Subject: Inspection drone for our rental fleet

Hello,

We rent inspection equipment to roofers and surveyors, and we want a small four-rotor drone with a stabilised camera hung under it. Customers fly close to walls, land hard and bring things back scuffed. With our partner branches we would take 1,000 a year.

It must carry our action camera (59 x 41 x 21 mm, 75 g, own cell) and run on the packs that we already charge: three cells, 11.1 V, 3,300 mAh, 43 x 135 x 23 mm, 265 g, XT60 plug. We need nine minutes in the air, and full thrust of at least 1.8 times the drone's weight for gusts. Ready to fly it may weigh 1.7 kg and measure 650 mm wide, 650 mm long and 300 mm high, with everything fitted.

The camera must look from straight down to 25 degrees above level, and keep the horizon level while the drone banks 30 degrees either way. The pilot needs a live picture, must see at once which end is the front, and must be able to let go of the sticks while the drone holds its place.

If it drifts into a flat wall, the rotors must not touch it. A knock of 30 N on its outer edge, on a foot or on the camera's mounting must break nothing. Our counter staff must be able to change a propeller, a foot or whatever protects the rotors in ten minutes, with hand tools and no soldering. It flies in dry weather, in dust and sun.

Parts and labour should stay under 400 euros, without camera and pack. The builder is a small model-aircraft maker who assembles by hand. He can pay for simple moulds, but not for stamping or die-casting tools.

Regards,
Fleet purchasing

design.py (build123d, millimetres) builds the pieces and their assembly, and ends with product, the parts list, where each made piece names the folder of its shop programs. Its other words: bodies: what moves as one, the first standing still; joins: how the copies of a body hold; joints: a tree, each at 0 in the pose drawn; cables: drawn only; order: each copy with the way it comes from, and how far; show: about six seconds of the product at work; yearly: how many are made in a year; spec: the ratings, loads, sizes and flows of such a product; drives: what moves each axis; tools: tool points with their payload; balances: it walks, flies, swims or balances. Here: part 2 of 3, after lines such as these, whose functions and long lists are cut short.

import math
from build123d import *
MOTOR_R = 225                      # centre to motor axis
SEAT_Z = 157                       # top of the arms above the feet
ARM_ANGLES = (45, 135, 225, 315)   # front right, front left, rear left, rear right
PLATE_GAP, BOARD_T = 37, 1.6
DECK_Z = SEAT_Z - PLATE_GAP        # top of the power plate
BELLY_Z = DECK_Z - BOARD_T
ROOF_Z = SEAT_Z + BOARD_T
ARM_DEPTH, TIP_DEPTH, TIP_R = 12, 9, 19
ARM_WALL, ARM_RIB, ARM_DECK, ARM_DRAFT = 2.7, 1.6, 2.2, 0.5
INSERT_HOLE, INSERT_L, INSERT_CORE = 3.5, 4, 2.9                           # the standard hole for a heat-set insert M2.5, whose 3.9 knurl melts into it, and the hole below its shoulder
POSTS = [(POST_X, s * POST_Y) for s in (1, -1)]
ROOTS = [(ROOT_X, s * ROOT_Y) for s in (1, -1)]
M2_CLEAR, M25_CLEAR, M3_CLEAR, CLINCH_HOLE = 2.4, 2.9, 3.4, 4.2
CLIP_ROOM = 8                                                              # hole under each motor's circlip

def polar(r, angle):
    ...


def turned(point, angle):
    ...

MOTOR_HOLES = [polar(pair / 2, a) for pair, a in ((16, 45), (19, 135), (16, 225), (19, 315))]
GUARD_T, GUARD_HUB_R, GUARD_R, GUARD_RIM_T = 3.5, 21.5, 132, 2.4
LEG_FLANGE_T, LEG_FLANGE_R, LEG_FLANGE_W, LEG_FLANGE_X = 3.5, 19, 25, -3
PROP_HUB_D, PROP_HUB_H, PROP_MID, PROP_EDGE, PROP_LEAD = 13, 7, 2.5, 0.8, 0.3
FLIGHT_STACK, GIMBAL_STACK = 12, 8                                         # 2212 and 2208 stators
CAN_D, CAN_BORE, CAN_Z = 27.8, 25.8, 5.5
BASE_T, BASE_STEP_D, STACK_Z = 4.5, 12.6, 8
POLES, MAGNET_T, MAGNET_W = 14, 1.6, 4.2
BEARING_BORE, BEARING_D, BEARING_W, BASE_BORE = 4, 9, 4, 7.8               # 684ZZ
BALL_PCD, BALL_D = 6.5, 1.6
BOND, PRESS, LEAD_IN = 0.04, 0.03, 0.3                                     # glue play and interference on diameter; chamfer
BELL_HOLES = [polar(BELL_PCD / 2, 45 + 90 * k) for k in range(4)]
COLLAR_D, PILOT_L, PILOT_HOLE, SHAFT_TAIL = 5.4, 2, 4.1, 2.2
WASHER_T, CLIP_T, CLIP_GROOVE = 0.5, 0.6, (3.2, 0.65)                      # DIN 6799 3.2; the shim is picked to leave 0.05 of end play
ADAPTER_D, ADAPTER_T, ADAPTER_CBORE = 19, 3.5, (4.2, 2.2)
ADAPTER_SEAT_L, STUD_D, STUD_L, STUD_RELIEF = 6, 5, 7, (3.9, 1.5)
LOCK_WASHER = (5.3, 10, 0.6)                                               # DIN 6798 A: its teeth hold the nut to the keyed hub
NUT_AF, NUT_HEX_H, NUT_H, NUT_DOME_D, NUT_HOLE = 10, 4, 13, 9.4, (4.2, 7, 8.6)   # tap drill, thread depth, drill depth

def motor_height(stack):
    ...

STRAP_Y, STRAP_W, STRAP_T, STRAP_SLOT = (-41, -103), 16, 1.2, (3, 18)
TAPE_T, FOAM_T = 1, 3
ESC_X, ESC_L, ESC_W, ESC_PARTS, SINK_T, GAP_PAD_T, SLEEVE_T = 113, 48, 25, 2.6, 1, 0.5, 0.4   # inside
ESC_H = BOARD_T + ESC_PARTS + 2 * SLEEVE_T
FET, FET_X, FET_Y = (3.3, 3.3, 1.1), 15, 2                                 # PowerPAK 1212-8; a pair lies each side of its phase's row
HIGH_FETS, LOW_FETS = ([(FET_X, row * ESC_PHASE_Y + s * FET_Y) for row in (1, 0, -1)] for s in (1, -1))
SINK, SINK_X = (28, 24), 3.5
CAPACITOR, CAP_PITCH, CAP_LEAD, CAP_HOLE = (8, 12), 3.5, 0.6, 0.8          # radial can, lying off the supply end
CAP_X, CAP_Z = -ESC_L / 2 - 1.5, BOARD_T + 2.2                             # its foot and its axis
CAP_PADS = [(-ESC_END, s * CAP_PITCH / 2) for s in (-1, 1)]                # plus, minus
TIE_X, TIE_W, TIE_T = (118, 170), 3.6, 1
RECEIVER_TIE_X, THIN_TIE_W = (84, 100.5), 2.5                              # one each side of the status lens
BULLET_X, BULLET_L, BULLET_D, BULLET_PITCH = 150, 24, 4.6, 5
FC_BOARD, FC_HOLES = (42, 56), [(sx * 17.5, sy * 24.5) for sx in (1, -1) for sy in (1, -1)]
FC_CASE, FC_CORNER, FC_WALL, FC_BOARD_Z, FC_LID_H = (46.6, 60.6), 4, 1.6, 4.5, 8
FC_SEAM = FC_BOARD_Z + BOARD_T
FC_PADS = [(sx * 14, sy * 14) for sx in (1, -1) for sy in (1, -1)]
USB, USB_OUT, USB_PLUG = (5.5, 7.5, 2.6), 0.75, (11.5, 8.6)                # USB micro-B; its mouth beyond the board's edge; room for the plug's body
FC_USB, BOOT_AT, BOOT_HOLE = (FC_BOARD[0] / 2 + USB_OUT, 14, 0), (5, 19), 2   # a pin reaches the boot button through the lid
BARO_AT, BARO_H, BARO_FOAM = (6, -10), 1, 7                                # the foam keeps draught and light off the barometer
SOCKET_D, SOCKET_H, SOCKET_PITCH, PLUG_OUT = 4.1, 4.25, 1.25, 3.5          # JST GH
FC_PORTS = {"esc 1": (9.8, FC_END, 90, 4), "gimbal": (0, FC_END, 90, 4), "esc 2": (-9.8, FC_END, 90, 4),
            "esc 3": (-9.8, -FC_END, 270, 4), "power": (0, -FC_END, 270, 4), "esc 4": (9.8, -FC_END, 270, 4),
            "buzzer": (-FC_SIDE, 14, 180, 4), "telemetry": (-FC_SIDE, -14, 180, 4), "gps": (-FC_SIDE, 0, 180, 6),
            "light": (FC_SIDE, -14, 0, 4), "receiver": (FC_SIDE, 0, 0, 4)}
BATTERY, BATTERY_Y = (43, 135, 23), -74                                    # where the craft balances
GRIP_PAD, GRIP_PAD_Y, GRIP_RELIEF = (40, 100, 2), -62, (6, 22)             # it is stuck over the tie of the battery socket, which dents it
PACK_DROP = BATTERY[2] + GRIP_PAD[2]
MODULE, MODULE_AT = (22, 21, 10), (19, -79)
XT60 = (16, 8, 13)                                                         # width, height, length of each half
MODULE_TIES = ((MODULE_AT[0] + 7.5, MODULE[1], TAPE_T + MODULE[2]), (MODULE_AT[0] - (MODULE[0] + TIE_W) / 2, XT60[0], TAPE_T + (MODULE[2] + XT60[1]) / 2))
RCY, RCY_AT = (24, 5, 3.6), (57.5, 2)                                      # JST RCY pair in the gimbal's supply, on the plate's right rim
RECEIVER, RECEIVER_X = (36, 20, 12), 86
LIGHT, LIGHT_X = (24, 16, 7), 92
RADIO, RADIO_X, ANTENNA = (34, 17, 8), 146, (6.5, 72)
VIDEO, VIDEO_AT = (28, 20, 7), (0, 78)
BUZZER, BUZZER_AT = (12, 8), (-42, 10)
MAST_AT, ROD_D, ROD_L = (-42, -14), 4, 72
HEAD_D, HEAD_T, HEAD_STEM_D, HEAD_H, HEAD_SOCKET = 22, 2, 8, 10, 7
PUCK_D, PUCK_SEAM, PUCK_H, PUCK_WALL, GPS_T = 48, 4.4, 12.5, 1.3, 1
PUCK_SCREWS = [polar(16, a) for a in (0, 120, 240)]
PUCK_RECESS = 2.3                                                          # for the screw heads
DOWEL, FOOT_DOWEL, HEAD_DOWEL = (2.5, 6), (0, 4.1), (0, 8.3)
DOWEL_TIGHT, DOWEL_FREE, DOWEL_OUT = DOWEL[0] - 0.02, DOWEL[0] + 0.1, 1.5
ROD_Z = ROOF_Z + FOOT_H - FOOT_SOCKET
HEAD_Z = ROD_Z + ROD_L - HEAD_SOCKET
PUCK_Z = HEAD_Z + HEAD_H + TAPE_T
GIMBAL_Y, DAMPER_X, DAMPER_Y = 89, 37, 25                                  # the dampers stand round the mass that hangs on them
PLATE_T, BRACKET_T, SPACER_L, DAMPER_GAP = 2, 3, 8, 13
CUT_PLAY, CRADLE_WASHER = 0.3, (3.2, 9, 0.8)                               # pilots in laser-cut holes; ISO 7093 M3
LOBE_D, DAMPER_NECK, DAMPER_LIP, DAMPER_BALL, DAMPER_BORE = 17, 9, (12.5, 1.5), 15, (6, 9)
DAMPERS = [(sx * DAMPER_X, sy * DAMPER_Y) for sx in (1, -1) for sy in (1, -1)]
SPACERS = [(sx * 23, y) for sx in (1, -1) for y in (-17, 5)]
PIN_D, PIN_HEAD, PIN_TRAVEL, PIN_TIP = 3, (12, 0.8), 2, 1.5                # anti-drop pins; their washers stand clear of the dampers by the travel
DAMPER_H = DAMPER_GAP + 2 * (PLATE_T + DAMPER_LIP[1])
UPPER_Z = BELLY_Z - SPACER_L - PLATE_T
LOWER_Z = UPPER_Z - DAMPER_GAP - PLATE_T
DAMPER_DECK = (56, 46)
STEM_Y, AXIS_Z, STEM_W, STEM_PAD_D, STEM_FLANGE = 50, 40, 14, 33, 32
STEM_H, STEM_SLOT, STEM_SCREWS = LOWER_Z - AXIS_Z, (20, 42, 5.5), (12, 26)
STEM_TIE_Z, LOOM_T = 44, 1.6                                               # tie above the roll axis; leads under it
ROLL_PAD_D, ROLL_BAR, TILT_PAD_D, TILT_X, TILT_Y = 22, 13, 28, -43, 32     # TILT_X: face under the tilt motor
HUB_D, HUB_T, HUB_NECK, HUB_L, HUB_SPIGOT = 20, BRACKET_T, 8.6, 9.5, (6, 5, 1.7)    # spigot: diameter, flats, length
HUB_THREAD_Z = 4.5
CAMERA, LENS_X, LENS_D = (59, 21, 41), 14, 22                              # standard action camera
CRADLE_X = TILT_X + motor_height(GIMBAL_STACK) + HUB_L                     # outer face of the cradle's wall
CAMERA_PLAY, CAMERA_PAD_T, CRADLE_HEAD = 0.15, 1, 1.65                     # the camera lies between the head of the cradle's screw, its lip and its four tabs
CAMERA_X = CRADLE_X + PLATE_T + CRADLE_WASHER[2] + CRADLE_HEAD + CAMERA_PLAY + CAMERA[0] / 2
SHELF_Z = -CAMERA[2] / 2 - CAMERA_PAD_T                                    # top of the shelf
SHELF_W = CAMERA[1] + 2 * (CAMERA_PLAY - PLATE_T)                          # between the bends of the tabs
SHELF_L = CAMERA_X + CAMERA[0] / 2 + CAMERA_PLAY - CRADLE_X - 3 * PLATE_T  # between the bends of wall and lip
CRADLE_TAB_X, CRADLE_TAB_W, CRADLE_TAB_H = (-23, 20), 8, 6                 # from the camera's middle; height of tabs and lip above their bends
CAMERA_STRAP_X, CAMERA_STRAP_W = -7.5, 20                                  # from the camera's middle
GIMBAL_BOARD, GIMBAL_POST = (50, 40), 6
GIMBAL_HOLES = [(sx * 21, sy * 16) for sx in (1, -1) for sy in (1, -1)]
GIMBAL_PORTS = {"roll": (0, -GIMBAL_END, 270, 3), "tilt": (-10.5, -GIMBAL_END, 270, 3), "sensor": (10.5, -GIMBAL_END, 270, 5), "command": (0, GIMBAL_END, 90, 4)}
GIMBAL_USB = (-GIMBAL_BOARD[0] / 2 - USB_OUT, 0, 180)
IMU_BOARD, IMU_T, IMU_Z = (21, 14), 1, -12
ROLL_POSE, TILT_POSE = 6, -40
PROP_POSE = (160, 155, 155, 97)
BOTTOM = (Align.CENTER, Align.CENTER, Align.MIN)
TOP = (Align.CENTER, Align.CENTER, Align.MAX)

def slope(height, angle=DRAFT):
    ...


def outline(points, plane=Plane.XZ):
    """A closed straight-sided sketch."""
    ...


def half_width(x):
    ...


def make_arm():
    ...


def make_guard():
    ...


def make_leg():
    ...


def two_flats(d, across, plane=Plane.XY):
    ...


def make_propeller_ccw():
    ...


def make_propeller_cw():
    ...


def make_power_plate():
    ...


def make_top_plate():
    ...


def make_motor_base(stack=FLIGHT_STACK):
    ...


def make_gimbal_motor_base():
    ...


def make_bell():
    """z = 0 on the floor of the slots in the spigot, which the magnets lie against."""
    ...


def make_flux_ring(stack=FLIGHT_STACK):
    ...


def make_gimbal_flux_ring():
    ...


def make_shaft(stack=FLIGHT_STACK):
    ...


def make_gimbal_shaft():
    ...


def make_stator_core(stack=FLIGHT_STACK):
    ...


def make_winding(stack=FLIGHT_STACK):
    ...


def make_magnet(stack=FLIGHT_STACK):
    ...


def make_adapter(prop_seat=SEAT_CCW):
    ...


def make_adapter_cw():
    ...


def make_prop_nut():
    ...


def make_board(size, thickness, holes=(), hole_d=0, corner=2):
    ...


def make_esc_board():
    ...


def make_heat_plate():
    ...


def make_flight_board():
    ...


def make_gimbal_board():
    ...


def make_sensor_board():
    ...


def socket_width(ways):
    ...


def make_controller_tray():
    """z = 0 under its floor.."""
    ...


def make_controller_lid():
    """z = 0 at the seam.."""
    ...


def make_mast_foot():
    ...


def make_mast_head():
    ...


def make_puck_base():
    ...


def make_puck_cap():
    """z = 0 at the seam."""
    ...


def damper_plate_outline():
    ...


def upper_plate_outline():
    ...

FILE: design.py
def lower_plate_outline():
    with BuildSketch() as plate:
        add(damper_plate_outline())
        RectangleRounded(STEM_W + 6, GIMBAL_Y - STEM_Y - 2 * BRACKET_T, 3, align=(Align.CENTER, Align.MAX))   # a tongue backs the stem's flange up to its bend
        fillet(plate.vertices().filter_by(lambda v: abs(v.X) < STEM_W and abs(v.Y + DAMPER_DECK[1] / 2) < 0.1), 3)
        with Locations((0, 7)):
            RectangleRounded(28, 20, 5, mode=Mode.SUBTRACT)
        with Locations(*GIMBAL_HOLES):
            Circle(CLINCH_HOLE / 2, mode=Mode.SUBTRACT)
        with Locations(*[(0, STEM_Y - GIMBAL_Y + y) for y in STEM_SCREWS]):
            Circle(M3_CLEAR / 2, mode=Mode.SUBTRACT)
    return plate.sketch


def make_upper_plate():
    with BuildPart() as plate:
        extrude(upper_plate_outline(), amount=PLATE_T)
    return plate.part


def make_lower_plate():
    with BuildPart() as plate:
        extrude(lower_plate_outline(), amount=PLATE_T)
    return plate.part


def damper_bore(past=0.0):
    """Half section of the room in a damper, z = 0 at its middle."""
    end, waist, r = DAMPER_GAP / 2 + PLATE_T + DAMPER_LIP[1] + past, DAMPER_GAP / 2 - 2, DAMPER_BORE[0] / 2
    with BuildSketch(Plane.XZ) as section:
        with BuildLine():
            Polyline((r, waist), (r, end), (0, end), (0, -end), (r, -end), (r, -waist))
            ThreePointArc((r, -waist), (DAMPER_BORE[1] / 2, 0), (r, waist))
        make_face()
    return section.sketch


def make_damper():
    gap, neck, lip = DAMPER_GAP / 2, DAMPER_NECK / 2, DAMPER_LIP[0] / 2
    end = [(lip - 0.8, gap - 1.5), (lip, gap - 1), (lip, gap), (neck, gap), (neck, gap + PLATE_T), (lip, gap + PLATE_T), (lip, gap + PLATE_T + 0.6),
           (neck, gap + PLATE_T + DAMPER_LIP[1]), (0, gap + PLATE_T + DAMPER_LIP[1])]
    with BuildPart() as damper:
        with BuildSketch(Plane.XZ):
            with BuildLine():
                Polyline(*end, *[(r, -z) for r, z in end[::-1]])
                ThreePointArc((end[0][0], -end[0][1]), (DAMPER_BALL / 2, 0), end[0])
            make_face()
        revolve(axis=Axis.Z)
        revolve(damper_bore(), Axis.Z, mode=Mode.SUBTRACT)
    return damper.part


def bend_section(plane, t):
    """A quarter bend of inner radius t about the plane's origin, in its second quadrant."""
    with BuildSketch(plane) as section:
        Circle(2 * t)
        Circle(t, mode=Mode.SUBTRACT)
        Rectangle(2 * t, 2 * t, align=(Align.MAX, Align.MIN), mode=Mode.INTERSECT)
    return section.sketch


def stem_leg():
    """The stem from the roll axis up to its bend, seen from the motor."""
    with BuildSketch() as leg:
        Circle(STEM_PAD_D / 2)
        Rectangle(STEM_W, STEM_H - 2 * BRACKET_T, align=(Align.CENTER, Align.MIN))
        fillet(leg.vertices().filter_by_position(Axis.Y, 1, STEM_PAD_D / 2), 5)
        SlotCenterPoint((0, (STEM_SLOT[0] + STEM_SLOT[1]) / 2), (0, STEM_SLOT[0] + STEM_SLOT[2] / 2), STEM_SLOT[2], mode=Mode.SUBTRACT)
        Circle(CLIP_ROOM / 2, mode=Mode.SUBTRACT)
        with Locations(*[turned(p, -90) for p in MOTOR_HOLES]):
            Circle(M3_CLEAR / 2, mode=Mode.SUBTRACT)
    return leg.sketch


def stem_flange():
    """The stem's flange, from the end of the bend at y = 0."""
    with BuildSketch() as flange:
        Rectangle(STEM_W, STEM_FLANGE - BRACKET_T, align=(Align.CENTER, Align.MIN))
        fillet(flange.vertices().group_by(Axis.Y)[-1], 4)
        with Locations(*[(0, y - BRACKET_T) for y in STEM_SCREWS]):
            Circle(CLINCH_HOLE / 2, mode=Mode.SUBTRACT)
    return flange.sketch


def make_stem():
    """Origin on the roll axis, in the face that carries the motor."""
    t = BRACKET_T
    with BuildPart() as stem:
        extrude(Plane((0, 0, 0), x_dir=(-1, 0, 0), z_dir=(0, 1, 0)) * stem_leg(), amount=t, dir=(0, -1, 0))
        extrude(bend_section(Plane((0, t, STEM_H - 2 * t), x_dir=(0, 1, 0), z_dir=(1, 0, 0)), t), amount=STEM_W / 2, both=True)
        extrude(Pos(0, t, STEM_H - t) * stem_flange(), amount=t, dir=(0, 0, 1))
    return stem.part


def roll_arm_root():
    """The arm from the roll axis out to its bend, along +x."""
    with BuildSketch() as root:
        Circle(ROLL_PAD_D / 2)
        Rectangle(-TILT_X - BRACKET_T, ROLL_BAR, align=(Align.MIN, Align.CENTER))
        fillet(root.vertices().filter_by(lambda v: 1 < v.X < ROLL_PAD_D / 2 and abs(v.Y) > 1), 5)
        Circle((BEARING_BORE + CUT_PLAY) / 2, mode=Mode.SUBTRACT)
        with Locations(*BELL_HOLES):
            Circle(M2_CLEAR / 2, mode=Mode.SUBTRACT)
    return root.sketch


def roll_arm_end():
    """The arm from the end of its bend at x = 0 to the tilt motor's pad, seen from that motor."""
    reach = TILT_Y - 2 * BRACKET_T
    with BuildSketch() as end:
        Rectangle(reach, ROLL_BAR, align=(Align.MIN, Align.CENTER))
        with Locations((reach, 0)):
            Circle(TILT_PAD_D / 2)
        fillet(end.vertices().filter_by(lambda v: 1 < v.X < reach and abs(v.Y) > 1), 5)
        with Locations((reach, 0)):
            Circle(CLIP_ROOM / 2, mode=Mode.SUBTRACT)
            with Locations(*MOTOR_HOLES):
                Circle(M3_CLEAR / 2, mode=Mode.SUBTRACT)
    return end.sketch


def make_roll_arm():
    """Origin on the roll axis, in the face that lies on the bell."""
    t = BRACKET_T
    with BuildPart() as arm:
        extrude(Plane((0, 0, 0), x_dir=(-1, 0, 0), z_dir=(0, 1, 0)) * roll_arm_root(), amount=t, dir=(0, 1, 0))
        extrude(bend_section(Plane((TILT_X + t, 2 * t, 0), x_dir=(1, 0, 0), z_dir=(0, 0, -1)), t), amount=ROLL_BAR / 2, both=True)
        extrude(Plane((TILT_X, 2 * t, 0), x_dir=(0, 1, 0), z_dir=(1, 0, 0)) * roll_arm_end(), amount=t, dir=(-1, 0, 0))
    return arm.part


def make_tilt_hub():
    r, neck, c = HUB_D / 2, HUB_NECK / 2, LEAD_IN
    d, flats, length = HUB_SPIGOT
    with BuildPart() as hub:
        revolve(outline([(PILOT_HOLE / 2, c), (PILOT_HOLE / 2 + c, 0), (r, 0), (r, HUB_T), (neck, HUB_T), (neck, HUB_L), (d / 2, HUB_L), (d / 2, HUB_L + length - c), (d / 2 - c, HUB_L + length),
                         (1.5, HUB_L + length), (1.5, HUB_THREAD_Z), (1.25, HUB_THREAD_Z), (1.25, PILOT_L + 0.5), (PILOT_HOLE / 2, PILOT_L + 0.5)]), Axis.Z)
        with Locations(*[(0, s * (flats / 2 + 1), HUB_L) for s in (1, -1)]):
            Box(d, 2, length, align=BOTTOM, mode=Mode.SUBTRACT)
        with Locations(*BELL_HOLES):
            Hole(M2_CLEAR / 2)
    return hub.part


def cradle_wall():
    """The wall from the tilt axis down to its bend, along +x."""
    with BuildSketch() as wall:
        Circle(SHELF_W / 2)
        Rectangle(-SHELF_Z - PLATE_T, SHELF_W, align=(Align.MIN, Align.CENTER))
        add(two_flats(HUB_SPIGOT[0] + CUT_PLAY, HUB_SPIGOT[1] + CUT_PLAY), mode=Mode.SUBTRACT)
    return wall.sketch


def cradle_shelf():
    """The shelf, from the end of the wall's bend at x = 0."""
    with BuildSketch() as shelf:
        Rectangle(SHELF_L, SHELF_W, align=(Align.MIN, Align.CENTER))
        with Locations((SHELF_L / 2, 0)):
            SlotOverall(SHELF_L - 30, 6, mode=Mode.SUBTRACT)
    return shelf.sketch


def cradle_tab(width):
    """A tab or the lip, from the end of its bend at y = 0."""
    with BuildSketch() as tab:
        Rectangle(width, CRADLE_TAB_H, align=(Align.CENTER, Align.MIN))
        fillet(tab.vertices().group_by(Axis.Y)[-1], 2)
    return tab.sketch


def shelf_edges():
    """Where the tabs and the lip leave the shelf: x and y on the shelf, the way that each leaves it, and its width."""
    tabs = [(CAMERA_X + x - CRADLE_X - 2 * PLATE_T, s * SHELF_W / 2, s * 90, CRADLE_TAB_W) for x in CRADLE_TAB_X for s in (1, -1)]
    return [*tabs, (SHELF_L, 0, 0, SHELF_W)]


def make_cradle():
    """Origin where the tilt and roll axes cross."""
    t, start = PLATE_T, CRADLE_X + 2 * PLATE_T
    with BuildPart() as cradle:
        extrude(Plane((CRADLE_X, 0, 0), x_dir=(0, 0, -1), z_dir=(1, 0, 0)) * cradle_wall(), amount=t, dir=(1, 0, 0))
        extrude(bend_section(Plane((start, 0, SHELF_Z + t), x_dir=(1, 0, 0), z_dir=(0, 1, 0)), t), amount=SHELF_W / 2, both=True)
        extrude(Pos(start, 0, SHELF_Z - t) * cradle_shelf(), amount=t, dir=(0, 0, 1))
        for x, y, way, width in shelf_edges():
            centre, out, along = Vector(start + x, y, SHELF_Z + t), Vector(polar(1, way)), Vector(polar(1, way + 90))
            extrude(bend_section(Plane(centre, x_dir=-out, z_dir=-along), t), amount=width / 2, both=True)
            extrude(Plane(centre + out * t, x_dir=along, z_dir=out) * cradle_tab(width), amount=t, dir=out)
    return cradle.part


# ================================================================ bought parts
def make_cap_screw(d, length):
    """ISO 4762."""
    head, key = {2: (3.8, 1.5), 2.5: (4.5, 2), 3: (5.5, 2.5)}[d]
    with BuildPart() as screw:
        revolve(outline([(0, -length), (0.38 * d, -length), (d / 2, 0.12 * d - length), (d / 2, 0), (head / 2, 0), (head / 2, 0.9 * d), (head / 2 - 0.1 * d, d), (0, d)]), Axis.Z)
        with BuildSketch(Plane.XY.offset(d)):
            RegularPolygon(key / 2, 6, major_radius=False)
        extrude(amount=-0.55 * d, mode=Mode.SUBTRACT)
    return screw.part


def make_button_screw(d, length):
    """ISO 7380."""
    head, high, key = {2.5: (4.7, 1.4, 1.5), 3: (5.7, 1.65, 2)}[d]
    with BuildPart() as screw:
        with BuildSketch(Plane.XZ):
            with BuildLine():
                Polyline((0.42 * d, high), (0, high), (0, -length), (0.38 * d, -length), (d / 2, 0.12 * d - length), (d / 2, 0), (head / 2, 0), (head / 2, 0.25))
                RadiusArc((head / 2, 0.25), (0.42 * d, high), -d)
            make_face()
        revolve(axis=Axis.Z)
        with BuildSketch(Plane.XY.offset(high)):
            RegularPolygon(key / 2, 6, major_radius=False)
        extrude(amount=-0.6 * high, mode=Mode.SUBTRACT)
    return screw.part


def make_flanged_screw(length):
    """ISO 7380-2 M3."""
    with BuildPart() as screw:
        add(make_button_screw(3, length))
        Cylinder(3.45, 0.6, align=BOTTOM)
    return screw.part


def make_dowel():
    """ISO 2338."""
    with BuildPart() as dowel:
        Cylinder(DOWEL[0] / 2, DOWEL[1], align=BOTTOM)
        chamfer(dowel.edges().filter_by(GeomType.CIRCLE), 0.25)
    return dowel.part


def make_drop_pin():
    """z = 0 on its head, which lies under the damper; its plug fills the lower neck, so that this lip can't fold."""
    (head, high), plug, r, top = PIN_HEAD, DAMPER_BORE[0] / 2, PIN_D / 2, DAMPER_H + PIN_TRAVEL + PIN_HEAD[1] + PIN_TIP
    neck = DAMPER_LIP[1] + PLATE_T
    with BuildPart() as pin:
        revolve(outline([(0, -high), (head / 2 - 0.5, -high), (head / 2, -0.3), (head / 2, 0), (plug, 0), (plug, neck), (r, neck + 1.5), (r, top - 0.5), (r - 0.5, top), (0, top)]), Axis.Z)
    return pin.part


def make_tapping_screw(length):
    with BuildPart() as screw:
        revolve(outline([(0, -length), (0.2, -length), (1.1, 1.76 - length), (1.1, 0), (2.1, 0), (2.1, 1.06), (1.4, 1.83), (0, 1.83)]), Axis.Z)
        with Locations((0, 0, 1.83)):
            for angle in (0, 90):
                Box(2, 0.5, 1, align=TOP, rotation=(0, 0, angle), mode=Mode.SUBTRACT)
    return screw.part


def make_ring(bore, outside, z0, z1):
    with BuildPart() as ring:
        revolve(outline([(bore / 2, z0), (outside / 2, z0), (outside / 2, z1), (bore / 2, z1)]), Axis.Z)
    return ring.part


def make_bearing_outer():
    r, w = BEARING_D / 2, BEARING_W
    with BuildPart() as ring:   # with its shields; its balls are drawn as one ring
        revolve(outline([(3.7, 0), (r, 0), (r, w), (3.7, w), (3.7, w - 0.3), (2.85, w - 0.3), (2.85, 0.3), (3.7, 0.3)]), Axis.Z)
        with Locations((0, 0, w / 2)):
            Torus(BALL_PCD / 2, BALL_D / 2 - 0.02)
    return ring.part


def make_bearing_inner():
    with BuildPart() as ring:
        add(make_ring(BEARING_BORE, 5.6, 0, BEARING_W))
        with Locations((0, 0, BEARING_W / 2)):
            Torus(BALL_PCD / 2, BALL_D / 2, mode=Mode.SUBTRACT)
    return ring.part


def make_circlip():
    with BuildPart() as clip:
        with BuildSketch():
            Circle(3.5)
            Circle(CLIP_GROOVE[0] / 2, mode=Mode.SUBTRACT)
            Polygon((0, -1.35), (1.5, -1.35), (4, -2), (4, 2), (1.5, 1.35), (0, 1.35), align=None, mode=Mode.SUBTRACT)
        extrude(amount=CLIP_T)
    return clip.part


def make_lock_washer():
    bore, outside, t = LOCK_WASHER
    with BuildPart() as washer:   # its teeth are drawn pressed flat
        with BuildSketch():
            Circle(outside / 2)
            Circle(bore / 2, mode=Mode.SUBTRACT)
            with PolarLocations(outside / 2, 11):
                Rectangle(2.4, 0.4, mode=Mode.SUBTRACT)
        extrude(amount=t)
    return washer.part


def make_clinch_nut():
    with BuildPart() as nut:
        revolve(outline([(1.5, -0.9), (CLINCH_HOLE / 2, -0.9), (CLINCH_HOLE / 2, 0), (3.15, 0), (3.15, 1.5), (1.5, 1.5)]), Axis.Z)
    return nut.part


def make_spacer():
    with BuildPart() as spacer:
        with BuildSketch():
            RegularPolygon(2.75, 6, major_radius=False)
            Circle(1.5, mode=Mode.SUBTRACT)
        extrude(amount=SPACER_L)
    return spacer.part


def make_block(length, width, height, edge=0.0):
    with BuildPart() as block:
        Box(length, width, height, align=BOTTOM)
        if edge:
            fillet(block.edges(), edge)
    return block.part


def make_disc(d, height):
    with BuildPart() as disc:
        Cylinder(d / 2, height, align=BOTTOM)
    return disc.part


def make_band(inside, width, thick, lug=None):
    """A closed band along x round the (y, z) outline inside; lug is its lock or tail: y, z, length, width, height."""
    with BuildPart() as band:
        with BuildSketch(Plane.YZ):
            room = Polygon(*inside, align=None)
            offset(amount=thick)
            add(room, mode=Mode.SUBTRACT)
        extrude(amount=width / 2, both=True)
        if lug:
            with Locations((0, *lug[:2])):
                Box(*lug[2:], align=TOP)
    return band.part


def mirrored(half):
    return [*half, *((-y, z) for y, z in half[::-1])]


def make_esc_tie():
    w, low = half_width(TIE_X[0] - TIE_W / 2), -ARM_DEPTH - TAPE_T - ESC_H
    return make_band(mirrored([(ESC_W / 2 + SLEEVE_T, low), (w, -ARM_DEPTH), (w, 0)]), TIE_W, TIE_T, (-9, low - 0.5, 5, 5, 4))


def make_lead_tie():
    w, low = half_width(TIE_X[1] - TIE_W / 2), -ARM_DEPTH - BULLET_D
    return make_band(mirrored([(BULLET_PITCH + 0.85, low), (w, -ARM_DEPTH), (w, 0)]), TIE_W, TIE_T, (0, low - 0.5, 5, 5, 4))


def make_stem_tie():
    w, low = STEM_W / 2, -BRACKET_T - LOOM_T
    return make_band(mirrored([(w - 0.5, low), (w, -BRACKET_T), (w, 0)]), THIN_TIE_W, TIE_T, (4, low - 0.5, 4, 4, 3))


def make_receiver_tie(x, under, low):
    """Round the receiver, the status light, the arm and what lies under it."""
    w, case, top = half_width(x - THIN_TIE_W / 2), RECEIVER[1] / 2, TAPE_T + RECEIVER[2]
    light = [(-w - TAPE_T - LIGHT[2], (s * LIGHT[1] - ARM_DEPTH) / 2) for s in (1, -1)]
    return make_band([(under, low), (w, -ARM_DEPTH - 1), (w, 0), (case, top), (-case, top), *light, (-under, low)], THIN_TIE_W, TIE_T, (0, low - 0.5, 4, 4, 3))


def make_plate_tie(width, top, tie_w=TIE_W):
    """Round the power plate and what lies on it; z = 0 on the plate."""
    return make_band(mirrored([(width / 2, -BOARD_T), (width / 2, top)]), tie_w, TIE_T, (0, top + 3.5, tie_w + 1.4, 4, 3))


def make_battery_strap():
    w = BATTERY[0] / 2
    return make_band(mirrored([(w, -PACK_DROP), (w, BOARD_T)]), STRAP_W, STRAP_T, (0, -PACK_DROP - 0.5, STRAP_W, 36, 2))


def make_grip_pad():
    with BuildPart() as pad:
        with BuildSketch():
            RectangleRounded(*GRIP_PAD[:2], 4)
        extrude(amount=GRIP_PAD[2])
        with Locations((MODULE_TIES[1][0], MODULE_AT[1] - GRIP_PAD_Y, GRIP_PAD[2])):
            Box(*GRIP_RELIEF, TIE_T, align=TOP, mode=Mode.SUBTRACT)
    return pad.part


def make_camera_strap():
    w, h, low = CAMERA[1] / 2, CAMERA[2] / 2, SHELF_Z - PLATE_T
    return make_band(mirrored([(SHELF_W / 2, low), (w, -h), (w, h)]), CAMERA_STRAP_W, 1, (w + 1, low - 0.2, 7, 8, 2))


def make_esc_sleeve():
    """z = 0 inside its floor."""
    with BuildPart() as sleeve:
        with BuildSketch(Plane.YZ) as section:
            Rectangle(ESC_W, ESC_H - 2 * SLEEVE_T, align=(Align.CENTER, Align.MIN))
            room = fillet(section.vertices().group_by(Axis.Y)[-1], 0.5)
            offset(amount=SLEEVE_T)
            add(room, mode=Mode.SUBTRACT)
        extrude(amount=ESC_L / 2 + 1, both=True)
    return sleeve.part


def make_capacitor():
    """In the board's axes, with its leads bent down into their holes."""
    d, length = CAPACITOR
    with BuildPart() as can:
        with Locations(Plane((CAP_X, 0, CAP_Z), z_dir=(-1, 0, 0))):
            Cylinder(d / 2, length, align=BOTTOM)
        fillet(can.edges().filter_by(GeomType.CIRCLE), 0.6)
        for x, y in CAP_PADS:
            with BuildLine() as lead:
                FilletPolyline((CAP_X, y, CAP_Z), (x, y, CAP_Z), (x, y, 0), radius=1)
            with BuildSketch(Plane((CAP_X, y, CAP_Z), z_dir=(1, 0, 0))):
                Circle(CAP_LEAD / 2)
            sweep(path=lead.line)
    return can.part


def make_usb_socket():
    """Origin on the board under its mouth, which faces +x."""
    depth, width, height = USB
    with BuildPart() as socket:
        Box(depth, width, height, align=(Align.MAX, Align.CENTER, Align.MIN))
        mouth = outline([(-2.7, 0.4), (2.7, 0.4), (3.45, 1.15), (3.45, 2.25), (-3.45, 2.25), (-3.45, 1.15)], Plane.YZ)
        extrude(mouth, amount=3.5, dir=(-1, 0, 0), mode=Mode.SUBTRACT)
        with Locations((-3.5, 0, 1.6)):   # its tongue
            Box(2.7, 5, 0.6, align=(Align.MIN, Align.CENTER, Align.CENTER))
    return socket.part


def make_rcy_pair():
    """A mated pair, along x."""
    length, width, height = RCY
    with BuildPart() as pair:
        Box(length, width, height, align=BOTTOM)
        with Locations((length / 2, 0, height)):   # the plug is lower than its receptacle
            Box(7, width, 0.8, align=(Align.MAX, Align.CENTER, Align.MAX), mode=Mode.SUBTRACT)
    return pair.part


def make_bullet():
    """A mated pair in its sleeve, along x."""
    r = BULLET_D / 2
    with BuildPart() as bullet:
        revolve(outline([(0, 0), (BULLET_L, 0), (BULLET_L, 1.3), (BULLET_L - 2.5, r), (2.5, r), (0, 1.3)], Plane.XY), Axis.X)
    return bullet.part


def plug_body(ways, start, end):
    with BuildPart() as body:
        with Locations((start, 0, 0.6)):
            Box(end - start, socket_width(ways) - 1.2, 2.6, align=(Align.MIN, Align.CENTER, Align.MIN))
            Box(end - start, 2.4, 3.2, align=(Align.MIN, Align.CENTER, Align.MIN))   # key and latch
    return body.part


def make_socket(ways):
    """Origin on the board under its mouth, which faces +x."""
    with BuildPart() as socket:
        Box(SOCKET_D, socket_width(ways), SOCKET_H, align=(Align.MAX, Align.CENTER, Align.MIN))
        add(plug_body(ways, -3, 0), mode=Mode.SUBTRACT)
    return socket.part


def make_plug(ways):
    return plug_body(ways, -3, PLUG_OUT)


def xt60_section(x, inset=0.0):
    w, h = XT60[0] / 2 - inset, XT60[1] / 2 - inset
    return outline([(-w, -h), (w - 2, -h), (w, 2 - h), (w, h - 2), (w - 2, h), (-w, h)], Plane.YZ.offset(x))


def make_xt60_socket():
    """Its back at x = 0, its mouth toward -x."""
    with BuildPart() as socket:
        extrude(xt60_section(-XT60[2]), amount=XT60[2], dir=(1, 0, 0))
        extrude(xt60_section(-XT60[2], 0.9), amount=7, dir=(1, 0, 0), mode=Mode.SUBTRACT)
    return socket.part


def make_xt60_plug():
    with BuildPart() as plug:
        extrude(xt60_section(0), amount=XT60[2], dir=(-1, 0, 0))
        extrude(xt60_section(0, 0.88), amount=7, dir=(1, 0, 0))
    return plug.part


def make_receiver():
    with BuildPart() as receiver:
        add(make_block(*RECEIVER, 1.5))
        with Locations((-RECEIVER[0] / 2 + 5, 0, RECEIVER[2])):   # well of the servo header
            Box(7, RECEIVER[1] - 5, 5, align=TOP, mode=Mode.SUBTRACT)
    return receiver.part


def make_light_lens():
    with BuildPart() as lens:
        Cylinder(5, 2.5, align=BOTTOM)
        fillet(lens.edges().group_by(Axis.Z)[-1], 2)
    return lens.part


def make_antenna():
    r, length = ANTENNA[0] / 2, ANTENNA[1]
    with BuildPart() as antenna:
        revolve(outline([(0, 0), (0, -length), (r - 1, -length), (r - 0.3, 1 - length), (r, -12), (r + 0.6, -11), (r + 0.6, -2), (r - 0.5, -2), (r - 0.5, 0)]), Axis.Z)
    return antenna.part


def make_buzzer():
    with BuildPart() as buzzer:
        Cylinder(BUZZER[0] / 2, BUZZER[1], align=BOTTOM)
        with Locations((0, 0, BUZZER[1])):
            Hole(1, 2)
    return buzzer.part


def make_puck_tape():
    with BuildPart() as tape:
        Cylinder(HEAD_D / 2 - 0.5, TAPE_T, align=BOTTOM)
        with Locations(HEAD_DOWEL):
            Hole(DOWEL_FREE / 2)
    return tape.part


def make_gps_board():
    with BuildPart() as board:
        Cylinder(PUCK_D / 2 - 3, GPS_T, align=BOTTOM)
        with Locations(*PUCK_SCREWS):
            Hole(M2_CLEAR / 2)
    return board.part


def make_camera():
    w, d, h = CAMERA
    with BuildPart() as camera:
        Box(w, d, h)
        fillet(camera.edges(), 1.5)
        with Locations(Plane((LENS_X, d / 2, 7), z_dir=(0, 1, 0))):
            Cylinder(LENS_D / 2, 7, align=BOTTOM)
            with Locations((0, 0, 7)):
                Hole(LENS_D / 2 - 3, 2)
        with Locations((LENS_X + 2, 0, h / 2)):   # shutter button
            Cylinder(5, 0.8, align=BOTTOM)
        with Locations(Plane((9, d / 2, -11), z_dir=(0, 1, 0))):   # power button
            Cylinder(4, 0.8, align=BOTTOM)
        with Locations((10, -d / 2, 0)):   # battery door
            Box(28, 0.8, h - 7, mode=Mode.SUBTRACT)
    return camera.part


def make_camera_glass():
    with BuildPart() as glass:
        with BuildSketch(Plane.XZ):
            with BuildLine():
                Polyline((0, 3), (0, 0), (LENS_D / 2 - 3, 0), (LENS_D / 2 - 3, 1))
                TangentArc((0, 3), (LENS_D / 2 - 3, 1), tangent=(1, 0))
            make_face()
        revolve(axis=Axis.Z)
    return glass.part


# ================================================================ places
def frame_at(origin, x_dir, z_dir):
    return Plane(origin, x_dir=x_dir, z_dir=z_dir).location


def arm_side(x, z):
    """On the arm's -y side wall at x, with z pointing out of it and y up."""
    run = Vector(1, half_width(x - 0.5) - half_width(x + 0.5), 0).normalized()
    return frame_at((x, -half_width(x) - slope(z, ARM_DRAFT), z), run, (run.Y, -run.X, 0))


def port_place(board, x, y, way):
    return board * Pos(x, y, BOARD_T) * Rot(0, 0, way)


def port_places(board, ports):
    return {name: port_place(board, *port[:3]) for name, port in ports.items()}


FLIP = Rot(180, 0, 0)
GIMBAL_MOTOR_H = motor_height(GIMBAL_STACK)
ARMS = [Pos(0, 0, SEAT_Z) * Rot(0, 0, a) for a in ARM_ANGLES]
MOTORS = [arm * Pos(MOTOR_R, 0, 0) for arm in ARMS]
ROTORS = [motor * Rot(0, 0, a) for motor, a in zip(MOTORS, PROP_POSE)]
ADAPTERS = [rotor * Pos(0, 0, motor_height(FLIGHT_STACK)) for rotor in ROTORS]
ESC_Z = -ARM_DEPTH - TAPE_T - SLEEVE_T
ESCS = [arm * Pos(ESC_X, 0, ESC_Z) * FLIP for arm in ARMS]                 # its bare back to the arm, its heat plate to the air
FC = Pos(0, 0, DECK_Z + FOAM_T)
FC_PCB = FC * Pos(0, 0, FC_BOARD_Z)
FC_SOCKETS = port_places(FC_PCB, FC_PORTS)
RCY_PAIR = Pos(*RCY_AT, DECK_Z) * Rot(0, 0, 90)
PUCK = Pos(*MAST_AT, PUCK_Z)
POWER_MODULE = Pos(*MODULE_AT, DECK_Z + TAPE_T)
XT60_AT = POWER_MODULE * Pos(-MODULE[0] / 2, 0, MODULE[2] / 2)
PACK = Pos(0, BATTERY_Y, BELLY_Z - PACK_DROP)
RECEIVER_AT = ARMS[3] * Pos(RECEIVER_X, 0, TAPE_T)
LIGHT_TAPE, RADIO_TAPE = ARMS[3] * arm_side(LIGHT_X, -ARM_DEPTH / 2), ARMS[2] * arm_side(RADIO_X, -ARM_DEPTH / 2)
LIGHT_AT, RADIO_AT = LIGHT_TAPE * Pos(0, 0, TAPE_T), RADIO_TAPE * Pos(0, -3, TAPE_T)
UPPER, LOWER, STEM = Pos(0, GIMBAL_Y, UPPER_Z), Pos(0, GIMBAL_Y, LOWER_Z), Pos(0, STEM_Y, AXIS_Z)
GIMBAL_PCB = LOWER * Pos(0, 0, GIMBAL_POST)
GIMBAL_SOCKETS = port_places(GIMBAL_PCB, GIMBAL_PORTS)
ROLL_ARM = STEM * Rot(0, ROLL_POSE, 0) * Pos(0, GIMBAL_MOTOR_H, 0)
CRADLE = ROLL_ARM * Pos(0, TILT_Y, 0) * Rot(TILT_POSE, 0, 0)
GIMBAL_MOTORS = [STEM * frame_at((0, 0, 0), (0, 0, -1), (0, 1, 0)), ROLL_ARM * frame_at((TILT_X, TILT_Y, 0), (0, 1, 0), (1, 0, 0))]
GIMBAL_ROTORS = [STEM * Rot(0, ROLL_POSE, 0) * frame_at((0, 0, 0), (0, 0, -1), (0, 1, 0)), CRADLE * frame_at((TILT_X, 0, 0), (0, 0, -1), (1, 0, 0))]
HUB = GIMBAL_ROTORS[1] * Pos(0, 0, GIMBAL_MOTOR_H)
IMU = CRADLE * frame_at((CRADLE_X, 0, IMU_Z), (0, -1, 0), (-1, 0, 0))
STATORS, BELLS, STACKS = MOTORS + GIMBAL_MOTORS, ROTORS + GIMBAL_ROTORS, [FLIGHT_STACK] * 4 + [GIMBAL_STACK] * 2
SMALL_PORTS = [FC_SOCKETS[name] for name in FC_PORTS if name != "gps"] + [GIMBAL_SOCKETS["command"]]
MOTOR_PORTS = [GIMBAL_SOCKETS["roll"], GIMBAL_SOCKETS["tilt"]]
PINS = [UPPER * Pos(*p, -(DAMPER_GAP + DAMPER_H) / 2) for p in DAMPERS]


def point(place, *p):
    return [round(v, 3) for v in (place * Pos(*p)).position]


def heading(place, *d):
    return [round(v, 5) for v in ((place * Pos(*d)).position - place.position).normalized()]


if __name__ == "__main__":
    arm, guard, leg, bell, damper = make_arm(), make_guard(), make_leg(), make_bell(), make_damper()
    ccw, cw, prop_nut, lock_washer = make_propeller_ccw(), make_propeller_cw(), make_prop_nut(), make_lock_washer()
    adapter, adapter_cw = make_adapter(), make_adapter_cw()

    base, ring, shaft, core, winding, magnet = (make() for make in (make_motor_base, make_flux_ring, make_shaft, make_stator_core, make_winding, make_magnet))
    g_base, g_ring, g_shaft = make_gimbal_motor_base(), make_gimbal_flux_ring(), make_gimbal_shaft()
    g_core, g_winding, g_magnet = (make(GIMBAL_STACK) for make in (make_stator_core, make_winding, make_magnet))
    outer, inner = make_bearing_outer(), make_bearing_inner()
    shim, circlip = make_ring(4.1, 6.5, 0, WASHER_T), make_circlip()
    insert, clinch, post, spacer = make_ring(2.5, INSERT_HOLE, -INSERT_L, 0), make_clinch_nut(), make_ring(2.5, CLINCH_HOLE, 0, GIMBAL_POST), make_spacer()
    frame_screw, motor_screw, adapter_screw, bell_screw = make_cap_screw(2.5, 6), make_flanged_screw(20), make_cap_screw(2, 5), make_cap_screw(2, 6)
    m3x5, m3x6, m3x8, board_screw = make_button_screw(3, 5), make_button_screw(3, 6), make_button_screw(3, 8), make_button_screw(2.5, 5)
    case_screw, puck_screw = make_tapping_screw(9.5), make_tapping_screw(6.5)
    esc, heat_plate, gap_pad, sleeve = make_esc_board(), make_heat_plate(), make_board(SINK, GAP_PAD_T, corner=1), make_esc_sleeve()
    fet, capacitor, usb, dowel = make_block(*FET), make_capacitor(), make_usb_socket(), make_dowel()
    drop_pin, pin_washer = make_drop_pin(), make_ring(PIN_D, PIN_HEAD[0], 0, PIN_HEAD[1])
    esc_tape, esc_tie, lead_tie, bullet = make_block(40, 20, TAPE_T), make_esc_tie(), make_lead_tie(), make_bullet()
    foam, tape, side_tape, strap = make_block(14, 14, FOAM_T), make_block(20, 16, TAPE_T), make_block(22, 8, TAPE_T), make_battery_strap()
    socket, plug, motor_socket, motor_plug = make_socket(4), make_plug(4), make_socket(3), make_plug(3)

    assembly = Compound(children=[
        Pos(0, 0, BELLY_Z) * make_power_plate(),  # Power plate-1
        Pos(0, 0, SEAT_Z) * make_top_plate(),  # Top plate-1
        *[at * arm for at in ARMS[:2]],  # Front arm
        *[at * arm for at in ARMS[2:]],  # Rear arm
        *[at * Pos(*p) * insert for at in ARMS for p in POSTS + ROOTS],  # Top insert
        *[at * Pos(*p, -PLATE_GAP) * FLIP * insert for at in ARMS for p in POSTS],  # Post insert
        *[at * Pos(*p, BOARD_T) * frame_screw for at in ARMS for p in POSTS + ROOTS],  # Top screw
        *[at * Pos(*p, -PLATE_GAP - BOARD_T) * FLIP * frame_screw for at in ARMS for p in POSTS],  # Post screw
        *[at * Pos(0, 0, -TIP_DEPTH - GUARD_T) * guard for at in MOTORS],  # Guard
        *[at * Pos(0, 0, -TIP_DEPTH - GUARD_T) * leg for at in MOTORS],  # Leg
        *[at * Pos(*p, -TIP_DEPTH - GUARD_T - LEG_FLANGE_T - 0.04) * FLIP * motor_screw for at in MOTORS for p in MOTOR_HOLES],  # Motor screw
        *[at * base for at in MOTORS],  # Motor base
        *[at * Pos(0, 0, STACK_Z) * core for at in MOTORS],  # Motor stator
        *[at * Pos(0, 0, STACK_Z) * winding for at in MOTORS],  # Motor winding
        *[at * shaft for at in ROTORS],  # Motor shaft
        *[at * Pos(0, 0, STACK_Z + FLIGHT_STACK) * bell for at in ROTORS],  # Motor bell
        *[at * Pos(0, 0, CAN_Z) * ring for at in ROTORS],  # Motor rotor ring
        *[at * Pos(0, 0, STACK_Z) * Rot(0, 0, 360 * k / POLES) * magnet for at in ROTORS for k in range(POLES)],  # Motor magnet
        *[at * Pos(0, 0, z) * outer for at, h in zip(STATORS, STACKS) for z in (0, STACK_Z + h - BEARING_W)],  # Bearing outer ring
        *[at * Pos(0, 0, z) * inner for at, h in zip(BELLS, STACKS) for z in (0, STACK_Z + h - BEARING_W)],  # Bearing inner ring
        *[at * Pos(0, 0, -WASHER_T) * shim for at in BELLS],  # Shaft washer
        *[at * Pos(0, 0, -WASHER_T - CLIP_GROOVE[1]) * circlip for at in BELLS],  # Circlip
        *[at * adapter for at in ADAPTERS[0::2]],  # Propeller adapter
        *[at * adapter_cw for at in ADAPTERS[1::2]],  # Propeller adapter CW
        *[at * Pos(*p, ADAPTER_T - ADAPTER_CBORE[1]) * adapter_screw for at in ADAPTERS for p in BELL_HOLES],  # Adapter screw
        *[at * Pos(0, 0, ADAPTER_T) * ccw for at in ADAPTERS[0::2]],  # Propeller CCW
        *[at * Pos(0, 0, ADAPTER_T) * cw for at in ADAPTERS[1::2]],  # Propeller CW
        *[at * Pos(0, 0, ADAPTER_T + PROP_HUB_H) * lock_washer for at in ADAPTERS],  # Lock washer
        *[at * Pos(0, 0, ADAPTER_T + PROP_HUB_H + LOCK_WASHER[2]) * prop_nut for at in ADAPTERS],  # Propeller nut
        *[at * esc for at in ESCS],  # Speed controller board
        *[at * Pos(*p, BOARD_T) * fet for at in ESCS for p in HIGH_FETS],  # High-side transistor
        *[at * Pos(*p, BOARD_T) * fet for at in ESCS for p in LOW_FETS],  # Low-side transistor
        *[at * capacitor for at in ESCS],  # Supply capacitor
        *[at * Pos(SINK_X, 0, BOARD_T + FET[2]) * gap_pad for at in ESCS],  # Thermal pad
        *[at * Pos(SINK_X, 0, BOARD_T + FET[2] + GAP_PAD_T) * heat_plate for at in ESCS],  # Heat plate
        *[at * sleeve for at in ESCS],  # Shrink sleeve
        *[at * Pos(ESC_X, 0, -ARM_DEPTH - TAPE_T) * esc_tape for at in ARMS],  # Speed controller tape
        *[at * Pos(TIE_X[0], 0, 0) * esc_tie for at in ARMS],  # Inner cable tie
        *[at * Pos(TIE_X[1], 0, 0) * lead_tie for at in ARMS],  # Outer cable tie
        *[at * Pos(BULLET_X, k * BULLET_PITCH, -ARM_DEPTH - BULLET_D / 2) * bullet for at in ARMS for k in (-1, 0, 1)],  # Bullet plug
        *[Pos(*p, DECK_Z) * foam for p in FC_PADS],  # Foam pad
        FC * make_controller_tray(),  # Controller tray-1
        FC_PCB * make_flight_board(),  # Flight controller board-1
        FC * Pos(*BARO_AT, FC_SEAM + BARO_H) * make_block(BARO_FOAM, BARO_FOAM, FC_LID_H - FC_WALL - BARO_H),  # Barometer foam-1
        FC * Pos(0, 0, FC_SEAM) * make_controller_lid(),  # Controller lid-1
        *[FC * Pos(*p, FC_BOARD_Z - 2) * FLIP * case_screw for p in FC_HOLES],  # Case screw
        *[at * socket for at in SMALL_PORTS],  # Signal socket
        *[at * plug for at in SMALL_PORTS],  # Signal plug
        FC_SOCKETS["gps"] * make_socket(6),  # GPS socket-1
        FC_SOCKETS["gps"] * make_plug(6),  # GPS plug-1
        *[at * motor_socket for at in MOTOR_PORTS],  # Motor socket
        *[at * motor_plug for at in MOTOR_PORTS],  # Motor plug
        GIMBAL_SOCKETS["sensor"] * make_socket(5),  # Sensor socket-1
        GIMBAL_SOCKETS["sensor"] * make_plug(5),  # Sensor plug-1
        *[at * usb for at in (port_place(FC_PCB, *FC_USB), port_place(GIMBAL_PCB, *GIMBAL_USB))],  # USB socket
        RCY_PAIR * make_rcy_pair(),  # Gimbal supply plug-1
        RCY_PAIR * make_plate_tie(*RCY[1:], THIN_TIE_W),  # Supply plug tie-1
        *[at * Pos(0, 0, -TAPE_T) * tape for at in (POWER_MODULE, Pos(*VIDEO_AT, DECK_Z + TAPE_T), RECEIVER_AT)],  # Module tape
        POWER_MODULE * make_block(*MODULE, 1),  # Power module-1
        XT60_AT * make_xt60_socket(),  # Battery socket-1
        XT60_AT * Pos(-XT60[2], 0, 0) * make_xt60_plug(),  # Battery plug-1
        Pos(MODULE_TIES[0][0], MODULE_AT[1], DECK_Z) * make_plate_tie(*MODULE_TIES[0][1:]),  # Module tie-1
        Pos(MODULE_TIES[1][0], MODULE_AT[1], DECK_Z) * make_plate_tie(*MODULE_TIES[1][1:]),  # Socket tie-1
        Pos(0, GRIP_PAD_Y, BELLY_Z - GRIP_PAD[2]) * make_grip_pad(),  # Battery pad-1
        PACK * make_block(*BATTERY, 2.5),  # Battery-1
        *[Pos(0, y, BELLY_Z) * Rot(0, 0, 90) * strap for y in STRAP_Y],  # Battery strap
        Pos(*VIDEO_AT, DECK_Z + TAPE_T) * make_block(*VIDEO, 1),  # Video transmitter-1
        RECEIVER_AT * make_receiver(),  # Radio receiver-1
        *[at * side_tape for at in (LIGHT_TAPE, RADIO_TAPE)],  # Side tape
        LIGHT_AT * make_block(*LIGHT, 1.5),  # Status light-1
        LIGHT_AT * Pos(0, 0, LIGHT[2]) * make_light_lens(),  # Status lens-1
        ARMS[3] * Pos(RECEIVER_TIE_X[0], 0, 0) * make_receiver_tie(RECEIVER_TIE_X[0], 2.5, ESC_Z - CAP_Z - CAPACITOR[0] / 2),  # Inner receiver tie-1
        ARMS[3] * Pos(RECEIVER_TIE_X[1], 0, 0) * make_receiver_tie(RECEIVER_TIE_X[1], ESC_W / 2 + SLEEVE_T, ESC_Z + SLEEVE_T - ESC_H),  # Outer receiver tie-1
        RADIO_AT * make_block(*RADIO, 1),  # Telemetry radio-1
        RADIO_AT * frame_at((3, -RADIO[1] / 2, RADIO[2] / 2), (1, 0, 0), (0, 1, 0)) * make_antenna(),  # Antenna-1
        Pos(*BUZZER_AT, ROOF_Z) * make_disc(BUZZER[0] - 1, TAPE_T),  # Buzzer tape-1
        Pos(*BUZZER_AT, ROOF_Z + TAPE_T) * make_buzzer(),  # Buzzer-1
        Pos(*MAST_AT, ROOF_Z) * make_mast_foot(),  # Mast foot-1
        Pos(*MAST_AT, SEAT_Z) * FLIP * m3x8,  # Mast screw-1
        Pos(*MAST_AT, ROD_Z) * make_disc(ROD_D - BOND, ROD_L),  # Mast rod-1
        Pos(*MAST_AT, HEAD_Z) * make_mast_head(),  # Mast head-1
        *[Pos(*MAST_AT) * Pos(*p, z) * dowel for p, z in ((FOOT_DOWEL, ROOF_Z - DOWEL_OUT), (HEAD_DOWEL, HEAD_Z + HEAD_H - HEAD_T))],  # Mast dowel
        PUCK * Pos(0, 0, -TAPE_T) * make_puck_tape(),  # Puck tape-1
        PUCK * make_puck_base(),  # Puck base-1
        PUCK * Pos(0, 0, PUCK_SEAM - GPS_T) * make_gps_board(),  # GPS board-1
        PUCK * Pos(0, 0, PUCK_SEAM) * make_block(18, 18, 4),  # GPS patch antenna-1
        PUCK * Pos(0, 0, PUCK_SEAM) * make_puck_cap(),  # Puck cap-1
        *[PUCK * Pos(*p, PUCK_RECESS) * FLIP * puck_screw for p in PUCK_SCREWS],  # Puck screw
        *[UPPER * Pos(*p, PLATE_T) * spacer for p in SPACERS],  # Gimbal spacer
        *[UPPER * Pos(*p) * FLIP * m3x5 for p in SPACERS],  # Lower spacer screw
        *[Pos(x, GIMBAL_Y + y, DECK_Z) * m3x5 for x, y in SPACERS],  # Upper spacer screw
        UPPER * make_upper_plate(),  # Upper damper plate-1
        *[UPPER * Pos(*p, -DAMPER_GAP / 2) * damper for p in DAMPERS],  # Damper
        *[at * drop_pin for at in PINS],  # Anti-drop pin
        *[at * Pos(0, 0, DAMPER_H + PIN_TRAVEL) * pin_washer for at in PINS],  # Pin washer
        LOWER * make_lower_plate(),  # Lower damper plate-1
        *[LOWER * Pos(*p) * post for p in GIMBAL_HOLES],  # Board standoff
        GIMBAL_PCB * make_gimbal_board(),  # Gimbal controller board-1
        *[GIMBAL_PCB * Pos(*p, BOARD_T) * board_screw for p in GIMBAL_HOLES],  # Board screw
        STEM * make_stem(),  # Gimbal stem-1
        STEM * frame_at((0, 0, STEM_TIE_Z), (0, 0, 1), (0, 1, 0)) * make_stem_tie(),  # Gimbal cable tie-1
        *[STEM * Pos(0, y, STEM_H - BRACKET_T) * FLIP * clinch for y in STEM_SCREWS],  # Clinch nut
        *[STEM * Pos(0, y, STEM_H + PLATE_T) * m3x8 for y in STEM_SCREWS],  # Stem screw
        *[at * g_base for at in GIMBAL_MOTORS],  # Gimbal motor base
        *[at * Pos(0, 0, STACK_Z) * g_core for at in GIMBAL_MOTORS],  # Gimbal stator
        *[at * Pos(0, 0, STACK_Z) * g_winding for at in GIMBAL_MOTORS],  # Gimbal winding
        *[at * g_shaft for at in GIMBAL_ROTORS],  # Gimbal shaft
        *[at * Pos(0, 0, STACK_Z + GIMBAL_STACK) * bell for at in GIMBAL_ROTORS],  # Gimbal bell
        *[at * Pos(0, 0, CAN_Z) * g_ring for at in GIMBAL_ROTORS],  # Gimbal rotor ring
        *[at * Pos(0, 0, STACK_Z) * Rot(0, 0, 360 * k / POLES) * g_magnet for at in GIMBAL_ROTORS for k in range(POLES)],  # Gimbal magnet
        *[at * Pos(*p, -BRACKET_T) * FLIP * m3x6 for at in GIMBAL_MOTORS for p in MOTOR_HOLES],  # Gimbal motor screw
        *[at * Pos(*p, GIMBAL_MOTOR_H + BRACKET_T) * bell_screw for at in GIMBAL_ROTORS for p in BELL_HOLES],  # Bell screw
        ROLL_ARM * make_roll_arm(),  # Roll arm-1
        HUB * make_tilt_hub(),  # Tilt hub-1
        HUB * Pos(0, 0, HUB_L + PLATE_T) * make_ring(*CRADLE_WASHER[:2], 0, CRADLE_WASHER[2]),  # Cradle washer-1
        HUB * Pos(0, 0, HUB_L + PLATE_T + CRADLE_WASHER[2]) * m3x6,  # Cradle screw-1
        CRADLE * make_cradle(),  # Camera cradle-1
        IMU * make_block(14, 10, TAPE_T),  # Sensor tape-1
        IMU * Pos(0, 0, TAPE_T) * make_sensor_board(),  # Gimbal sensor board-1
        CRADLE * Pos(CRADLE_X + 2 * PLATE_T + SHELF_L / 2, 0, SHELF_Z) * make_block(54, 16, CAMERA_PAD_T),  # Camera pad-1
        CRADLE * Pos(CAMERA_X, 0, 0) * make_camera(),  # Camera-1
        CRADLE * frame_at((CAMERA_X + LENS_X, CAMERA[1] / 2 + 5, 7), (1, 0, 0), (0, 1, 0)) * make_camera_glass(),  # Camera lens-1
        CRADLE * Pos(CAMERA_X + CAMERA_STRAP_X, 0, 0) * make_camera_strap(),  # Camera strap-1
    ])


# ================================================================ product
def made(folder, material, finish, **more):
    return {"folder": folder, "material": material, "finish": finish, **more}


def bought(name, material, finish, grams, **more):
    return {"bought": name, "material": material, "finish": finish, "grams": grams, **more}


def screw(name):
    return {"bought": name, "finish": "blackened steel"}


def foam_tape(size):
    return bought(f"double-sided foam tape {size}", "foam", "dark grey plastic", 0.2)


def thread(male, d, pitch, z0, z1):
    return [{"male": male, "d": d, "pitch": pitch, "from": [0, 0, z0], "to": [0, 0, z1]}]


ALU, SHEET, NYLON = "aluminium 6061-T6", "aluminium 5052-H32", "PA6-GF30"
BLACK, WHITE, BLUE, DARK = "#1b1c1e plastic", "#ecebe6 plastic", "#1673e6 anodised", "#202124 anodised"
FLIGHT_STATOR = "wound stator 2212, 12 teeth, 930 rpm/V, 11.1 V 12 A for 60 s"
GIMBAL_STATOR = "wound stator 2208, 12 teeth, 12 ohm, 11.1 V 0.93 A"
POWER_UNIT, LIGHT_UNIT = "power module 60 A with XT60 socket, current sensor and 5 V 3 A output", "status light, red LED 5 V 0.3 W"
RADIO_UNIT, GPS_UNIT, CAMERA_UNIT = "telemetry radio 900 MHz 5 V 0.5 W with antenna", "GPS and compass module 5 V 0.3 W", "action camera 59 x 41 x 21 with its own cell"
MOTOR_PAIR, SIGNAL_PAIR, SENSOR_PAIR, GPS_PAIR = (f"JST GH connector {ways}-way, socket and plug" for ways in (3, 4, 5, 6))
STUD_Z = ADAPTER_T + ADAPTER_SEAT_L
STUD_THREAD = thread(True, STUD_D, 0.8, STUD_Z + STUD_RELIEF[1], STUD_Z + STUD_L)

PIECES = {
    "Power plate": made("power_plate", "FR4", BLACK),
    "Top plate": made("top_plate", "FR4", BLACK),
    "Front arm": made("arm", NYLON, "#b8352a plastic"),
    "Rear arm": made("arm", NYLON, BLACK),
    "Guard": made("guard", NYLON, WHITE),
    "Leg": made("leg", NYLON, BLACK),
    "Propeller CCW": made("propeller_ccw", NYLON, "#35363a plastic"),
    "Propeller CW": made("propeller_cw", NYLON, "#35363a plastic"),
    "Motor base": made("motor_base", ALU, BLUE),
    "Motor bell": made("bell", ALU, BLUE),
    "Motor rotor ring": made("flux_ring", "mild steel S235", "#1673e6 paint"),
    "Motor shaft": made("shaft", "stainless steel 420", "stainless steel"),
    "Propeller adapter": made("adapter", ALU, DARK, threads=STUD_THREAD),
    "Propeller adapter CW": made("adapter_cw", ALU, DARK, threads=STUD_THREAD),
    "Propeller nut": made("prop_nut", ALU, "#b9bcc0 anodised", threads=thread(False, STUD_D, 0.8, 0, NUT_HOLE[1])),
    "Speed controller board": made("esc_board", "FR4", "green plastic"),
    "Heat plate": made("heat_plate", SHEET, "aluminium"),
    "Controller tray": made("controller_tray", "ABS", BLACK),
    "Controller lid": made("controller_lid", "ABS", BLACK),
    "Flight controller board": made("flight_board", "FR4", "green plastic"),
    "Mast foot": made("mast_foot", ALU, "#2a2ad0 anodised"),
    "Mast head": made("mast_head", ALU, DARK),
    "Puck base": made("puck_base", "ASA", BLACK),
    "Puck cap": made("puck_cap", "ASA", BLACK),
    "Upper damper plate": made("upper_plate", SHEET, DARK),
    "Lower damper plate": made("lower_plate", SHEET, DARK),
    "Damper": made("damper", "silicone", "black rubber"),
    "Gimbal controller board": made("gimbal_board", "FR4", BLACK),
    "Gimbal sensor board": made("sensor_board", "FR4", BLACK),
    "Gimbal stem": made("stem", SHEET, DARK),
    "Roll arm": made("roll_arm", SHEET, DARK),
    "Tilt hub": made("tilt_hub", ALU, DARK),
    "Camera cradle": made("cradle", SHEET, DARK),
    "Gimbal motor base": made("gimbal_motor_base", ALU, DARK),
    "Gimbal bell": made("bell", ALU, DARK),
    "Gimbal rotor ring": made("gimbal_flux_ring", "mild steel S235", "#16222e paint"),
    "Gimbal shaft": made("gimbal_shaft", "stainless steel 420", "stainless steel"),
    "Motor stator": bought(FLIGHT_STATOR, "electrical steel M270-35A", "steel", 14),
    "Motor winding": bought(FLIGHT_STATOR, "copper", "copper", 7),
    "Motor magnet": bought("neodymium arc magnet N42SH, 12 x 4.2 x 1.6", "steel", "chrome", 0.6),
    "Gimbal stator": bought(GIMBAL_STATOR, "electrical steel M270-35A", "steel", 9.5),
    "Gimbal winding": bought(GIMBAL_STATOR, "copper", "copper", 5),
    "Gimbal magnet": bought("neodymium arc magnet N42SH, 8 x 4.2 x 1.6", "steel", "chrome", 0.4),
    "Bearing outer ring": {"bought": "BEARING 684"},
    "Bearing inner ring": {"bought": "BEARING 684"},
    "Shaft washer": bought("brass shim washer 4.1 x 6.5 x 0.5", "brass C260", "brass", 0.1),
    "Lock washer": bought("serrated lock washer DIN 6798 A 5.3", "spring steel", "blackened steel", 0.25),
    "Circlip": {"bought": "DIN6799 3.2"},
    # An insert is drawn at the size of its hole, without the knurl that melts into the wall
    "Top insert": {"bought": "INSERT M2.5x4"},
    "Post insert": {"bought": "INSERT M2.5x4"},
    "Top screw": screw("ISO4762 M2.5x6"),
    "Post screw": screw("ISO4762 M2.5x6"),
    # Tightened to 0.25 N m with thread locker, the flange bears on the nylon with 14 MPa.
    "Motor screw": bought("flanged button head screw ISO 7380-2 M3 x 20", "steel", "blackened steel", 1.2, threads=thread(True, 3, 0.5, 0, -20)),
    "Adapter screw": screw("ISO4762 M2x5"),
    "Bell screw": screw("ISO4762 M2x6"),
    "Mast screw": screw("ISO7380 M3x8"),
    "Stem screw": screw("ISO7380 M3x8"),
    "Cradle screw": screw("ISO7380 M3x6"),
    "Gimbal motor screw": screw("ISO7380 M3x6"),
    "Lower spacer screw": screw("ISO7380 M3x5"),
    "Upper spacer screw": screw("ISO7380 M3x5"),
    "Board screw": screw("ISO7380 M2.5x5"),
    "Case screw": screw("TAPPING 2.2x9.5"),
    "Puck screw": screw("TAPPING 2.2x6.5"),
    "Cradle washer": bought("large washer ISO 7093, 3.2 x 9 x 0.8", "stainless steel 304", "stainless steel", 0.35),
    "Mast dowel": {"bought": "ISO2338 2.5x6"},
    "Anti-drop pin": bought("anti-drop pin for gimbal dampers, 3 x 24, head 12", "PA6", BLACK, 0.4),
    "Pin washer": bought("one-way push-on washer 3 x 12 for anti-drop pins", "PA6", BLACK, 0.1),
    "Clinch nut": {"bought": "CLINCH M3"},
    "Board standoff": {"bought": "STANDOFF M2.5x6"},
    "Gimbal spacer": bought("hexagon spacer M3 x 8, tapped through", ALU, DARK, 0.4, threads=thread(False, 3, 0.5, 0, SPACER_L)),
    "High-side transistor": bought("P-channel MOSFET SiSS27DN 30 V 50 A", "bakelite", BLACK, 0.03),
    "Low-side transistor": bought("N-channel MOSFET SiS454DN 20 V 35 A", "bakelite", BLACK, 0.03),
    "Supply capacitor": bought("low-ESR aluminium polymer capacitor 330 uF 25 V, 4.5 A ripple, 8 x 12", ALU, "aluminium", 0.9),
    "Thermal pad": bought("self-adhesive thermal pad 28 x 24 x 0.5", "silicone", "grey rubber", 0.8),
    "Shrink sleeve": bought("heat-shrink sleeve 40 flat x 50", "PVC", BLACK, 1.7, flexible=True),
    "Inner cable tie": bought("cable tie 3.6 x 150", "PA6", WHITE, 0.5, flexible=True),
    "Outer cable tie": bought("cable tie 3.6 x 100", "PA6", WHITE, 0.4, flexible=True),
    "Gimbal cable tie": bought("cable tie 2.5 x 100", "PA6", BLACK, 0.2, flexible=True),
    "Inner receiver tie": bought("cable tie 2.5 x 160", "PA6", WHITE, 0.4, flexible=True),
